We fit out counters, drawing rooms and workshops, and our customers ask for a seat that suits more than one table height.
We need a backless screw stool: a round seat that rises and sinks as the user turns it by hand.

1. Volume is 5,000 a year. Works cost is to be 40 euros or less, packed.
2. The seat is at least 270 mm across.
3. The seat travels at least 180 mm, reaches at least 760 mm above the floor, and can stop at any height. The whole travel takes no more than 25 turns.
4. Wound down, the stool parks in the knee bays of our counters, which are 500 mm wide and 720 mm high.
5. The height holds by itself under a sitter. There is nothing to lock.
6. Sitters weigh up to 110 kg. The middle of the seat takes 1,600 N at any height without damage.
7. At full height the stool stays up with 600 N placed 60 mm inside the seat's edge and a 20 N outward pull at seat level.
8. Feet can rest on every side, at least 380 mm below the seat at its lowest. The footrest takes 1,000 N downward anywhere without damage.
9. It doesn't rock on uneven workshop floors.
10. People will keep turning at the top of the travel. 50 N at the seat's edge must neither break anything nor bring the seat off.
11. The seat comes off with one common hand driver, for packing and repair.
12. Mass is at most 5.5 kg, so that it can be lifted with one hand.
13. It stands in heated rooms with up to 70 per cent humidity, and must not jam there.

---

## What the sitter does to the stool

Three cases size it:

- **Straight down:** 1,600 N in the middle.
- **Perching:** weight 60 mm inside the edge. On a 300 mm seat that is 90 mm off the axis. 600 N gives 54 N m; a 110 kg sitter (1,100 N) gives 99 N m.
- **Over-winding:** 50 N at 150 mm radius, or 7.5 N m, against the upper stop.

## Three feet, and how far apart

| Choice | Option | Result |
|---|---|---|
| Base | Column on a flat plate | Rocks on any high spot of the floor |
| | Four legs | Rocks on an uneven floor |
| | **Three splayed legs** | Always stands on all its feet |
| Screw | Steel, 20 x 4 | 200 / 4 = 50 turns; 25 allowed |
| | **Wood, 36 x 9** | 200 / 9 = 22 turns |
| Foot circle | 390 mm | Tips at about 17 N; 20 asked |
| | **430 mm** | Tips at about 24 N |

A tripod tips over the line between two feet, here 125 mm from the axis. I allow 10 mm of sideways movement at the raised seat, an estimate for play and bending. The pull that tips it is (600 × (125 − 90 − 10) + 45 × 125) / 850 = 24 N. A 350 mm seat would move the perching point out 25 mm and leave about 7 N, so the seat is 300 mm. The feet reach 457 mm across, inside the 500 mm bay.

## A screw that holds without a lock

Pitch 9 on a mean diameter of about 33 mm has a slope of 9 / (π × 33) = 0.087. With 45° flanks it holds at any friction over 0.087 × cos 45° = 0.06. Waxed wood has at least about 0.1.

The thread is 3.5 mm deep, which leaves a 29 mm root. Perching at 110 kg bends it with 99,000 / (π × 29³ / 32) = 41 MPa; beech breaks at about 105. A 30 mm spindle with the same thread would see 83 MPa.

Beech leaves the shop at about 9 per cent moisture and may reach 13. The spindle then swells by 4 × 0.4 % × 36 = 0.6 mm, so the guide has 0.8 mm of play on the diameter. The nut would jam with that: between 45° flanks the play is also lengthwise, and the nut swells along its axis too, by 4 × 0.2 % × 50 = 0.4 mm or more, which stretches its pitch. Along the growth rings it is 0.8 mm, so the nut has 0.6 + 0.8 + 0.2 = 1.6 mm of play, the last 0.2 to keep it turning.

## Guiding a tilted spindle

The hub is the nut. A guide disc with a plain bore sits 130 mm below it, face to face. A second nut there would jam unless both lay on one helix.

The spindle leaves the disc after about 65 mm of lift. Staying in it to the top would take at least 130 mm more thread than the present 250 mm. To serve the cost aim I keep it short, so the nut must take the tilt alone. At 50 mm long, its ends are pressed with about 6 × 54,000 / (33 × 50²) = 4 MPa. At 30 mm it would be 11 MPa, and beech dents across the grain at 8 to 10.

On the way down, the rounded end cap and a 4 mm chamfer in the disc lead the tip back in.

## Keeping the legs together

Each foot carries 1,600 / 3 = 533 N. On a slippery floor an untied leg would load its mortise with 533 × (215 − 51) = 87 N m, and press the 28 mm deep socket with 6 × 87,000 / (30 × 28²) = 22 MPa. It would crush. The footring and disc therefore tie the legs. The ring alone needs 87,000 / 296 = 294 N at each leg. A 110 kg sitter perching over one leg puts 1,100 × (107.5 + 90) / 322.5 = 670 N on its foot, and the pull there grows to 370 N.

The legs are 25 x 30 mm. Legs of 40 x 40 would add 1.1 kg and take the stool to 5.7 kg.

The ring's top is 385 mm below the lowest seat. It isn't a step, but people will climb up by it. With its centre line at 135 mm it would lie 50 mm lower, but about 590 N midway between two legs would tip the empty stool: 45 × 125.5 / (135 − 125.5). So the centre line is at 120 mm, and even on the tube's outer edge it takes 45 × 125.5 / (128 − 125.5) = 2,260 N to tip the stool. Bringing the whole tube inside the tipping line would raise it to 375 mm, less than the brief allows.

## Stops at both ends

Downward, the boss lands on the hub. Upward, a 35 mm end cap passes the 36.8 mm guide bore but not the nut. Over-winding presses it with an estimated 800 N on one side and bends it with 11 to 13 MPa, at a friction of about 0.2; at 0.1 both would be about three quarters higher. Solid beech splits across its grain at about 7, so the cap is plywood. One screw holds it; without it the seat winds out. The nut's drag on the cap, about 800 × 0.2 × 17 = 2,700 N mm, tends to loosen that screw, so a steel pin 9.5 mm beside it takes the drag, with 2,700 / 9.5 = 280 N, and keeps the cap from turning on the spindle. The pin's hole lies opposite the side that the nut presses, where the cap bends little.

## Materials and processes

Beech suits the mass limit and needs no moulds at 5,000 a year. To serve the cost aim, the legs go into the hub with their whole section, so no tenons are cut, and one 12 mm rim radius serves seat, boss and hub.

| Piece | Material | Process | What it asks of the shape |
|---|---|---|---|
| Seat, 300 x 30 | Edge-glued beech | Routed, lacquered | Blind holes short of the top |
| Boss, 170 x 30 | Beech | Routed, lacquered | Holes square to the face |
| Spindle, 36 x 300 | Beech, grain lengthwise | Turned, drilled, waxed | 1 mm flat crests |
| End cap, 35 x 9 | Beech plywood | Routed, waxed | Stock thickness |
| Hub, 170 x 50 | Beech | Routed; underside and thread turned; lacquered | Through thread; underside square to the legs |
| Legs, 3 | Beech | Moulded strip, sawn, coved, drilled, lacquered | Three alike, 4 mm edges |
| Guide disc, 176 x 26 | Beech | Routed, drilled, lacquered | Upright band where the cutter runs out |
| Footring, 256 across, 16 x 2 tube | S355 steel | Rolled, welded, drilled, chromed | Bend radius over seven tube diameters |

Bought: seven 5 x 50 countersunk wood screws (four for the seat, three for the disc), one 5 x 40 for the cap, three 5 x 35 pan-heads for the ring, one 8 x 50 beech dowel, and one 5 x 20 steel pin for the cap.

## Order of assembly

1. Glue the legs into the hub.
2. While the glue is wet, push the ring up until the legs spring over it and it drops into their coves.
3. Pass the disc up through the ring. Drive the disc screws from outside, then the ring screws from inside.
4. Glue the spindle's tenon through the boss and drive the dowel across it, on the boss's top face. Glue the steel pin into the spindle's tip.
5. Glue on the seat, whose slot takes the dowel, and drive its four screws.
6. Wind the seat unit down, then screw on the end cap.

## Check against the brief

| Need | Verdict |
|---|---|
| 1 Cost | Not costed. Served by the short spindle, whole-section mortises, shared rim radius and stock fixings |
| 2 Seat | Met: 300 mm |
| 3 Travel | Met: 200 mm, 650 to 850 mm, 22 turns |
| 4 Knee bay | Met: 457 mm wide, 650 mm high |
| 5 Holds height | Met by calculation: needs friction of 0.06 |
| 6 1,600 N | To be tested, once the nut's pressure under a perching sitter is brought down (see weak spots). Calculated: thread roots 1,600 / (π × 29 × 50 × 8/9) = 0.4 MPa; leg at the ring 533 × 76 / 2,236 = 18 MPa |
| 7 Tipping | Met by calculation: 24 N, with the 10 mm movement to be tested |
| 8 Footrest | Height met: 385 mm. Tube at most 1,000 × 251 / 4 / 275 = 228 MPa, against a yield of 355; coves and screws to be tested |
| 9 Uneven floor | Met: three feet |
| 10 Over-winding | Open: the nut's 1.6 mm of play leaves the cap only (35 − 32.6) / 2 = 1.2 mm to catch on, about 60 mm² beside the thread's groove, and 800 / 60 = 13 MPa, or about 23 at a friction of 0.1, is more than the beech of the hub and the cap's plywood take without dents. Before release both need a harder stop face, such as a metal ring threaded like the nut in the hub and a steel disc on the cap. Then to be tested, also for the cap's screw and pin |
| 11 Seat off | Met: one screw |
| 12 Mass | Met: 4.6 kg |
| 13 Humidity | To be tested at 70 per cent humidity. Calculated: 0.8 − 0.6 = 0.2 mm of play is left in the guide, and at worst 1.6 − 0.6 − 0.8 = 0.2 mm in the nut |

Weak spots:

- At full height the ring is 585 mm below the seat, too far for most feet. It serves the lower settings.
- A 110 kg sitter perching at full height presses the nut's ends with 7 MPa by the sum above, and an estimated 8 to 10 at worst, about where beech starts to dent. I don't accept this: a longer nut, or a spindle long enough to stay in the disc, must bring the pressure down before release.
- With the spindle out of the disc, the raised seat rocks by an estimated 6 mm each way, twice as much as with 0.8 mm of play in the nut.

design.py (build123d, millimetres) builds the pieces and their assembly, and ends with product, the parts list, where each made piece names the folder of its shop programs. Its other words: bodies: what moves as one, the first standing still; joins: how the copies of a body hold; joints: a tree, each at 0 in the pose drawn; stops: copies that meet at the end of a range; order: each copy with the way it comes from, and how far; show: about six seconds of the product at work; seat: steadied by a rider; carries: the load of its use; yearly: how many are made in a year; spec: the ratings, loads, sizes and flows of such a product; lead: screwed in along its way.

FILE: design.py
"""Wooden tripod stool whose seat is raised and lowered on a wooden screw."""
from math import cos, radians, sin, tan

from build123d import *
from build123d.topology import SkipClean


# Seat, boss and hub: rims of one thickness and rounding
BOARD = 30
RIM_R = 12
SEAT_D = 300
HUB_D = 170  # the boss too
SEAT_HEIGHT = 650  # at its lowest

# The hub thickens inward to a long nut, which takes a sitter's tilt once the spindle has left the guide disc, 65 up
HUB_RIM = 27  # the underside is a cone square to the legs, and this is its depth at the rim before rounding
NUT_D, NUT_LENGTH = 56, 50
NUT_CHAMFER = 1  # takes the feather off both ends of the thread

# Spindle: single right-hand thread with flat crests
THREAD_D = 36
PITCH = 9
THREAD_DEPTH = 3.5
THREAD_ANGLE = 90  # the flanks wedge, so the screw locks itself at any friction over 0.06
THREAD_FLAT = 1
GUIDE_PLAY = 0.8  # on the diameter, since the spindle swells
NUT_PLAY = 1.6  # on the diameter; the nut also swells along its axis, which stretches its pitch
THREAD_LENGTH = 250
TIP_CHAMFER = 2
SPIGOT, SPIGOT_SOCKET = 20, 21  # the tenon, as thick as the thread's root, runs through the boss into the seat
PIN_D, PIN_LENGTH = 8, 50  # beech dowel across that tenon: it lies on the boss, tight in a slot of the seat
PIN_FLUTES, PIN_FLUTE_R = 16, 0.4
GLUE_PLAY = 0.1  # room for the glue in sockets and mortises
LEAD_IN = 1  # chamfer of tenon and dowel

# End cap: the bead on the spindle's tip passes the guide disc, but not the nut
CAP_D, CAP_T, CAP_R = 35, 9, 5  # beech plywood, since the nut bends it over its screw
CAP_PIN_D, CAP_PIN_LENGTH = 5, 20  # steel pin that keeps the cap from turning on the spindle and loosening its screw
CAP_PIN_R = 9.5  # off the axis, opposite the side that the nut presses
CAP_PIN_OUT = 6  # stands out of the spindle into the cap
CAP_PIN_PLAY = 0.2  # lets the cap slide off

# Legs
LEG_ANGLES = (60, 180, 300)
SPLAY = 16.5
LEG, LEG_W = 25, 30  # thick and wide
LEG_EDGE_R = 4
FOOT_R = 215  # to the middle of a foot
MORTISE = 28  # depth in the hub, which takes the leg's whole section along its grain
COVE = 2.5  # depth of the footring's seat in a leg

# Guide disc: its rim slopes with the legs
DISC_Z = 384
DISC_T = 26
DISC_LAND = 4  # upright band at the lower edge, where the cutter runs out
DISC_FLAT = 0.8  # depth of a leg's seat in the rim
GUIDE_CHAMFER = 4  # leads the sinking spindle back into the bore

# Footring
RING_R = 120  # centre line, inside the line over which the stool tips
TUBE_D = 16
TUBE_WALL = 2
WELD_ANGLE = 40

# Wood screws, 5 mm
SCREW_D = 5
HEAD_D = 10
PAN_H, PAN_R = 3.5, 2  # the ring screws' heads
KEY, KEY_DEPTH = 3, 2.5  # the heads' hexalobular recess, drawn as a hexagon
CLEAR_D, PILOT_D = 5.5, 3.5
PILOT_OVER = 1  # a pilot hole runs on past the screw's tip
DISC_SCREW = 50  # through each leg into the disc
RING_SCREW = 35  # from inside, through the tube into each leg
CAP_SCREW = 40  # through the end cap into the spindle
SEAT_SCREW, SEAT_SCREWS, SEAT_SCREW_R = 50, 4, 55  # from below, through the boss
SEAT_SCREW_START = 45  # degrees from the pin
SEAT_SCREW_SINK = 0.5  # keeps the heads off the hub

SLOPE, SIN, COS = tan(radians(SPLAY)), sin(radians(SPLAY)), cos(radians(SPLAY))
HUB_TOP = SEAT_HEIGHT - 2 * BOARD
STROKE = THREAD_LENGTH - NUT_LENGTH  # until the end cap meets the nut
CONE_DEPTH = HUB_RIM + (HUB_D - NUT_D) / 2 * SLOPE
LEG_LENGTH = (HUB_TOP - HUB_RIM) * COS + (FOOT_R - HUB_D / 2) * SIN + MORTISE
DISC_SCREW_Z = DISC_Z + DISC_T / 2
SPINDLE_TENON = BOARD + SPIGOT
PIN_Z = BOARD + PIN_D / 2  # above the spindle's shoulder
ROOT_D = THREAD_D - 2 * THREAD_DEPTH
GUIDE_D = THREAD_D + GUIDE_PLAY
NUT_BORE = ROOT_D + NUT_PLAY
SEAT_PILOT = SEAT_SCREW + SEAT_SCREW_SINK - BOARD + PILOT_OVER
SEAT_SINK_D = HEAD_D + 2 * SEAT_SCREW_SINK
CAP_PILOT = CAP_SCREW - CAP_T + 2 * PILOT_OVER
DISC_PILOT = DISC_SCREW - LEG + PILOT_OVER
RING_PILOT = RING_SCREW - TUBE_D + COVE  # only the drill's point runs on, to spare the leg's outer face
RING_OFFSET = (LEG + TUBE_D) / 2 - COVE  # from a leg's axis to the tube's
RING_Z = (FOOT_R - RING_R - RING_OFFSET / COS) / SLOPE


def inner_r(z):
    """From the stool's axis to a leg's inner face, at height z."""
    return FOOT_R - LEG / 2 / COS - z * SLOPE


def rim_r(z):
    """Radius of the guide disc, z above its underside."""
    return inner_r(DISC_Z + z) + DISC_FLAT


# Planes whose z points outward along a screw, for the leg on +x
OUTWARD = Vector(1, 0, SLOPE)
DISC_SEAT = Plane((inner_r(DISC_SCREW_Z), 0, DISC_SCREW_Z - DISC_Z), (0, 1, 0), OUTWARD)
RING_SEAT = Plane((RING_R, 0, 0), (0, 1, 0), OUTWARD).offset(TUBE_D / 2)

# The leg is built along its own z from the middle of its foot
LEG_LEAN = Rot(0, -SPLAY, 0)
LEG_PLACE = Pos(X=FOOT_R) * LEG_LEAN
DISC_HOLE = DISC_SCREW_Z / COS + LEG / 2 * SLOPE
RING_HOLE = RING_Z / COS + RING_OFFSET * SLOPE


def seat_screws():
    return PolarLocations(SEAT_SCREW_R, SEAT_SCREWS, SEAT_SCREW_START)


def mortise_mouths():
    """Where the legs enter the hub, z pointing down each leg."""
    return [Pos(Z=-HUB_TOP) * Rot(Z=angle) * LEG_PLACE * Pos(Z=LEG_LENGTH - MORTISE) * Rot(X=180) for angle in LEG_ANGLES]


def round_board(diameter):
    """A disc with a rounded rim, its top face on z = 0."""
    with BuildPart() as board:
        with BuildSketch():
            Circle(diameter / 2)
        extrude(amount=-BOARD)
        fillet(board.edges().filter_by(GeomType.CIRCLE), RIM_R)
    return board.part


def thread_turn(floor_r, way):
    """One turn of thread groove with its floor at floor_r; it opens outward (way = 1) or inward (-1)."""
    depth = THREAD_DEPTH + 0.25
    narrow = THREAD_FLAT / 2
    wide = narrow + depth * tan(radians(THREAD_ANGLE / 2))
    mouth_r = floor_r + way * depth
    with BuildPart() as turn:
        with BuildLine() as path:
            Helix(PITCH, PITCH, floor_r)
        with BuildSketch(Plane.XZ):
            with BuildLine():
                Polyline((floor_r, -narrow), (mouth_r, -wide), (mouth_r, wide), (floor_r, narrow), close=True)
            make_face()
        sweep(path=path.line, is_frenet=True)
    return turn.part


def make_seat():
    """Beneath it a socket for the spindle, a slot for the cross pin, and pilot holes."""
    underside = Plane.XY.offset(-BOARD) * Rot(180, 0, 0)
    with BuildPart() as seat:
        add(round_board(SEAT_D))  # four edge-glued boards, drawn as one
        with Locations(underside):
            Hole(ROOT_D / 2, SPIGOT_SOCKET)
            with seat_screws():
                Hole(PILOT_D / 2, SEAT_PILOT)
        with BuildSketch(underside):
            SlotCenterToCenter(PIN_LENGTH, PIN_D)
        extrude(amount=-PIN_D, mode=Mode.SUBTRACT)
    return seat.part


def make_boss():
    """Joins seat and spindle."""
    with BuildPart() as boss:
        add(round_board(HUB_D))
        Hole(ROOT_D / 2)
        with Locations(Plane.XY.offset(-BOARD) * Rot(180, 0, 0)), seat_screws():
            CounterSinkHole(CLEAR_D / 2, SEAT_SINK_D / 2, counter_sink_angle=90)
    return boss.part


def make_spindle():
    """The shoulder is on z = 0, the tenon above it and the thread below."""
    groove = thread_turn(ROOT_D / 2, 1)
    with BuildPart() as spindle:
        with BuildSketch():
            Circle(THREAD_D / 2)
        extrude(amount=-THREAD_LENGTH)
        chamfer(spindle.edges().sort_by(Axis.Z)[0], TIP_CHAMFER)
        with BuildSketch():
            Circle((ROOT_D - GLUE_PLAY) / 2)
        extrude(amount=SPINDLE_TENON)
        chamfer(spindle.edges().sort_by(Axis.Z)[-1], LEAD_IN)
        with Locations(Plane.YZ.shift_origin((0, 0, PIN_Z))):
            Hole(PIN_D / 2)
        with Locations(Plane.XY.offset(-THREAD_LENGTH) * Rot(180, 0, 0)):
            Hole(PILOT_D / 2, CAP_PILOT)
        with Locations(Plane.XY.offset(-THREAD_LENGTH) * Pos(Y=-CAP_PIN_R) * Rot(180, 0, 0)):
            Hole((CAP_PIN_D + GLUE_PLAY) / 2, CAP_PIN_LENGTH - CAP_PIN_OUT)
        for turn in range(THREAD_LENGTH // PITCH + 3):
            add(Pos(Z=-turn * PITCH) * groove, mode=Mode.SUBTRACT)
    return spindle.part


def make_end_cap():
    """The upper stop, its top face on z = 0; once it is unscrewed, the seat winds out."""
    with BuildPart() as cap:
        with BuildSketch():
            Circle(CAP_D / 2)
        extrude(amount=-CAP_T)
        fillet(cap.edges().sort_by(Axis.Z)[0], CAP_R)
        with Locations(Plane.XY.offset(-CAP_T) * Rot(180, 0, 0)):
            CounterSinkHole(CLEAR_D / 2, HEAD_D / 2, counter_sink_angle=90)
        with Locations((0, -CAP_PIN_R)):
            Hole((CAP_PIN_D + CAP_PIN_PLAY) / 2, CAP_PIN_OUT + 1)
    return cap.part


def make_hub():
    """The nut, its top face on z = 0, with a slanting mortise beneath for each leg."""
    groove = thread_turn((THREAD_D + NUT_PLAY) / 2, -1)
    bore, nut, rim = NUT_BORE / 2, NUT_D / 2, HUB_D / 2
    with BuildPart() as hub:
        with BuildSketch(Plane.XZ) as section:
            Polygon((bore, 0), (bore, -NUT_LENGTH), (nut, -NUT_LENGTH), (nut, -CONE_DEPTH), (rim, -HUB_RIM), (rim, 0), align=None)
            fillet(section.vertices().group_by(Axis.X)[-1], RIM_R)
            chamfer(section.vertices().group_by(Axis.X)[0], NUT_CHAMFER)
        revolve()
        with BuildSketch(*mortise_mouths()):
            RectangleRounded(LEG + GLUE_PLAY, LEG_W + GLUE_PLAY, LEG_EDGE_R + GLUE_PLAY / 2)
        extrude(amount=MORTISE, both=True, mode=Mode.SUBTRACT)
        for turn in range(NUT_LENGTH // PITCH + 2):
            add(Pos(Z=-(turn + 0.5) * PITCH) * groove, mode=Mode.SUBTRACT)
    return hub.part


def make_guide_disc():
    """Steadies the spindle in a plain bore, and ties the legs together."""
    with BuildPart() as disc:
        with BuildSketch(Plane.XZ) as section:
            bore, edge = GUIDE_D / 2, rim_r(DISC_LAND)
            Polygon((bore, 0), (edge, 0), (edge, DISC_LAND), (rim_r(DISC_T), DISC_T), (bore, DISC_T), align=None)
            chamfer(section.vertices().sort_by_distance((bore, DISC_T))[0], GUIDE_CHAMFER)
        revolve()
        for angle in LEG_ANGLES:
            seat = Plane(Rot(Z=angle) * DISC_SEAT.location)
            split(bisect_by=seat, keep=Keep.BOTTOM)
            with Locations(seat):
                Hole(PILOT_D / 2, DISC_PILOT)
    return disc.part


def make_leg():
    """The foot is level once the leg leans; the footring lies in a cove of its own shape."""
    with BuildPart() as leg:
        with BuildSketch(Plane.XY.offset(-LEG)):
            RectangleRounded(LEG, LEG_W, LEG_EDGE_R)
        extrude(amount=LEG + LEG_LENGTH)
        split(bisect_by=Plane(LEG_LEAN.inverse()), keep=Keep.TOP)
        with Locations(LEG_PLACE.inverse() * Pos(Z=RING_Z) * Rot(Z=180)):
            Torus(RING_R, TUBE_D / 2, mode=Mode.SUBTRACT)
        with Locations(Plane((LEG / 2, 0, DISC_HOLE), z_dir=(1, 0, 0))):
            CounterSinkHole(CLEAR_D / 2, HEAD_D / 2, counter_sink_angle=90)
        with Locations(Plane((-LEG / 2, 0, RING_HOLE), z_dir=(-1, 0, 0))):
            Hole(PILOT_D / 2, RING_PILOT)
    return leg.part


def make_footring():
    """A rolled hoop, butt-welded and dressed flush."""
    with BuildPart() as ring, SkipClean():
        with BuildSketch(Plane.XZ), Locations((RING_R, 0)):
            Circle(TUBE_D / 2)
            Circle(TUBE_D / 2 - TUBE_WALL, mode=Mode.SUBTRACT)
        revolve()
        with BuildSketch(*[Rot(Z=angle) * RING_SEAT.offset(-TUBE_D / 2).location for angle in LEG_ANGLES]):
            Circle(CLEAR_D / 2)
        extrude(amount=TUBE_D, both=True, mode=Mode.SUBTRACT, clean=False)
    return ring.part


def make_screw(length, pan=False):
    """Wood screw with a countersunk or a pan head."""
    shank, head, top = SCREW_D / 2, HEAD_D / 2, PAN_H if pan else 0
    under_head = [(shank, 0), (head, 0), (head, top)] if pan else [(shank, shank - head), (head, 0)]
    with BuildPart() as screw:
        with BuildSketch(Plane.XZ):
            Polygon((0, -length), (0.2, -length), (shank, 1.2 * SCREW_D - length), *under_head, (0, top), align=None)
        revolve()
        if pan:
            fillet(screw.edges().sort_by(Axis.Z)[-1], PAN_R)
        with BuildSketch(Plane.XY.offset(top)):
            RegularPolygon(KEY / 2, 6, major_radius=False)
        extrude(amount=-KEY_DEPTH, mode=Mode.SUBTRACT)
    return screw.part


def make_cross_pin():
    """A stock fluted dowel."""
    with BuildPart() as pin:
        Cylinder(PIN_D / 2, PIN_LENGTH)
        chamfer(pin.edges().filter_by(GeomType.CIRCLE), LEAD_IN)
        with PolarLocations(PIN_D / 2, PIN_FLUTES, 180 / PIN_FLUTES):
            Cylinder(PIN_FLUTE_R, PIN_LENGTH, mode=Mode.SUBTRACT)
    return pin.part


def make_cap_pin():
    """A stock steel pin."""
    with BuildPart() as pin:
        Cylinder(CAP_PIN_D / 2, CAP_PIN_LENGTH)
        chamfer(pin.edges().filter_by(GeomType.CIRCLE), 0.5)
    return pin.part


if __name__ == "__main__":
    leg, seat_screw = make_leg(), make_screw(SEAT_SCREW)
    disc_screw, ring_screw = make_screw(DISC_SCREW), make_screw(RING_SCREW, pan=True)
    sides = [Rot(Z=angle) for angle in LEG_ANGLES]
    disc_head = Pos(Z=DISC_Z) * DISC_SEAT.offset(LEG).location
    ring_head = Pos(Z=RING_Z) * RING_SEAT.offset(-TUBE_D - 0.11).location * Rot(X=180)  # the head's rim bears on the hoop's curve
    seat_head = Pos(Z=HUB_TOP + SEAT_SCREW_SINK) * Rot(X=180)
    assembly = Compound(children=[
        Pos(Z=HUB_TOP) * make_hub(),  # Hub-1
        *[side * LEG_PLACE * leg for side in sides],  # Leg
        Pos(Z=DISC_Z) * make_guide_disc(),  # Guide disc-1
        *[side * disc_head * disc_screw for side in sides],  # Disc screw
        Pos(Z=RING_Z) * make_footring(),  # Footring-1
        *[side * ring_head * ring_screw for side in sides],  # Ring screw
        Pos(Z=HUB_TOP) * make_spindle(),  # Spindle-1
        Pos(Z=HUB_TOP + BOARD) * make_boss(),  # Boss-1
        Pos(Z=HUB_TOP + PIN_Z) * Rot(Y=90) * make_cross_pin(),  # Cross pin-1
        Pos(Z=SEAT_HEIGHT) * make_seat(),  # Seat-1
        *[place * seat_head * seat_screw for place in seat_screws().locations],  # Seat screw
        Pos(Y=-CAP_PIN_R, Z=HUB_TOP - THREAD_LENGTH + CAP_PIN_LENGTH / 2 - CAP_PIN_OUT) * make_cap_pin(),  # Cap pin-1
        Pos(Z=HUB_TOP - THREAD_LENGTH) * make_end_cap(),  # End cap-1
        Pos(Z=HUB_TOP - THREAD_LENGTH - CAP_T) * Rot(X=180) * make_screw(CAP_SCREW),  # Cap screw-1
    ])


def copies(name, count):
    return [f"{name}-{n + 1}" for n in range(count)]


def at_legs(name, way, travel):
    """The steps that put one copy at each leg; way is where it comes from, for a leg on +x."""
    return [{"put": [copy], "from": list(way.normalized().rotate(Axis.Z, angle)), "travel": travel + 5}
            for copy, angle in zip(copies(name, len(LEG_ANGLES)), LEG_ANGLES)]


LEGS = copies("Leg", len(LEG_ANGLES))
UP, DOWN = [0, 0, 1], [0, 0, -1]
FULL_LIFT = 360 * STROKE / PITCH
WOOD = {"material": "beech", "finish": "#d4822a stained beech"}  # honey-tinted lacquer
WAXED = {"material": "beech", "finish": "#b06a30 waxed beech"}

product = {
    "name": "Screw stool",
    "yearly": 5000,
    "pieces": {
        "Seat": {"folder": "seat", **WOOD},
        "Boss": {"folder": "boss", **WOOD},
        "Spindle": {"folder": "spindle", **WAXED},
        "End cap": {"folder": "end_cap", **WAXED, "material": "plywood"},
        "Hub": {"folder": "hub", **WOOD},
        "Leg": {"folder": "leg", **WOOD},
        "Guide disc": {"folder": "guide_disc", **WOOD},
        "Footring": {"folder": "footring", "material": "structural steel S355", "finish": "chrome"},
        "Disc screw": {"bought": f"WOOD {SCREW_D}x{DISC_SCREW}"},
        "Seat screw": {"bought": f"WOOD {SCREW_D}x{SEAT_SCREW}"},
        "Cap screw": {"bought": f"WOOD {SCREW_D}x{CAP_SCREW}"},
        "Ring screw": {"bought": f"pan-head wood screw {SCREW_D} x {RING_SCREW}, hexalobular recess", "material": "zinc steel", "finish": "zinc steel", "grams": 5,
                       "threads": [{"male": True, "d": SCREW_D, "pitch": -2.25, "from": [0, 0, 0], "to": [0, 0, -RING_SCREW]}]},
        "Cross pin": {"bought": f"wood dowel {PIN_D} x {PIN_LENGTH}, beech, fluted", "material": "beech", "finish": "beech", "grams": 1.67},
        "Cap pin": {"bought": f"parallel pin {CAP_PIN_D} x {CAP_PIN_LENGTH}, zinc-plated steel", "material": "zinc steel", "finish": "zinc steel", "grams": 3},
    },
    "bodies": {"frame": ["Hub-1"], "seat": ["Seat-1", "Boss-1", "Spindle-1", "Cross pin-1", "Cap pin-1", "End cap-1", "Cap screw-1", *copies("Seat screw", SEAT_SCREWS)]},
    # The footring's butt weld and the glue lines of the seat lie within one piece each, and are not listed
    "joins": [*[[leg, "Hub-1", "glue"] for leg in LEGS], ["Spindle-1", "Boss-1", "glue"], ["Spindle-1", "Seat-1", "glue"],
              ["Cross pin-1", "Spindle-1", "glue"], ["Cap pin-1", "Spindle-1", "glue"],
              *[["Footring-1", leg, "snap"] for leg in LEGS]],  # the legs spring over the ring before the disc ties them
    # Weight lays the spindle on the nut's flanks, whose friction alone keeps the height; it is drawn in the middle of its play
    "joints": [{"name": "height", "type": "screw", "on": "frame", "moves": "seat", "at": [0, 0, HUB_TOP], "axis": UP,
                "pitch": PITCH, "range": [0, FULL_LIFT]}],
    "stops": [{"joint": "height", "at": 0, "between": ["Boss-1", "Hub-1"]},
              {"joint": "height", "at": FULL_LIFT, "between": ["End cap-1", "Hub-1"]}],
    "order": [
        {"put": ["Hub-1"]},
        *at_legs("Leg", Vector(SLOPE, 0, -1), MORTISE),
        {"put": ["Footring-1"], "from": DOWN, "travel": RING_Z + TUBE_D},
        {"put": ["Guide disc-1"], "from": DOWN, "travel": DISC_Z + DISC_T},
        *at_legs("Disc screw", OUTWARD, DISC_SCREW),
        *at_legs("Ring screw", -OUTWARD, RING_SCREW),
        {"group": "seat unit", "steps": [
            {"put": ["Boss-1"]},
            {"put": ["Spindle-1"], "from": DOWN, "travel": SPINDLE_TENON + 5},
            {"put": ["Cross pin-1"], "from": [1, 0, 0], "travel": (HUB_D + PIN_LENGTH) / 2},
            {"put": ["Cap pin-1"], "from": DOWN, "travel": CAP_PIN_LENGTH + 5},
            {"put": ["Seat-1"], "from": UP, "travel": BOARD},
            {"put": copies("Seat screw", SEAT_SCREWS), "from": DOWN, "travel": SEAT_SCREW + 5},
        ]},
        {"put": ["@seat unit"], "from": UP, "travel": THREAD_LENGTH + 5, "lead": PITCH, "at": [0, 0, HUB_TOP]},
        {"put": ["End cap-1"], "from": DOWN, "travel": CAP_T + 5},
        {"put": ["Cap screw-1"], "from": DOWN, "travel": CAP_SCREW + 5},
    ],
    "show": [{"move": {"height": 12 * 360}, "seconds": 3.5}, {"move": {"height": 0}, "seconds": 3.5}],
    "carries": [{"on": ["Seat-1"], "newtons": 1100}],
    "spec": {"size": [None, None, SEAT_HEIGHT], "grams": 4550,
             "loads": [{"on": "Seat-1", "newtons": 1600, "way": DOWN},
                       {"on": "Seat-1", "newtons": 600, "way": DOWN, "at": [SEAT_D / 2 - 60, 0, SEAT_HEIGHT]},  # perching near the rim
                       {"on": "Footring-1", "newtons": 1000, "way": DOWN, "at": [RING_R, 0, RING_Z]}]},
}
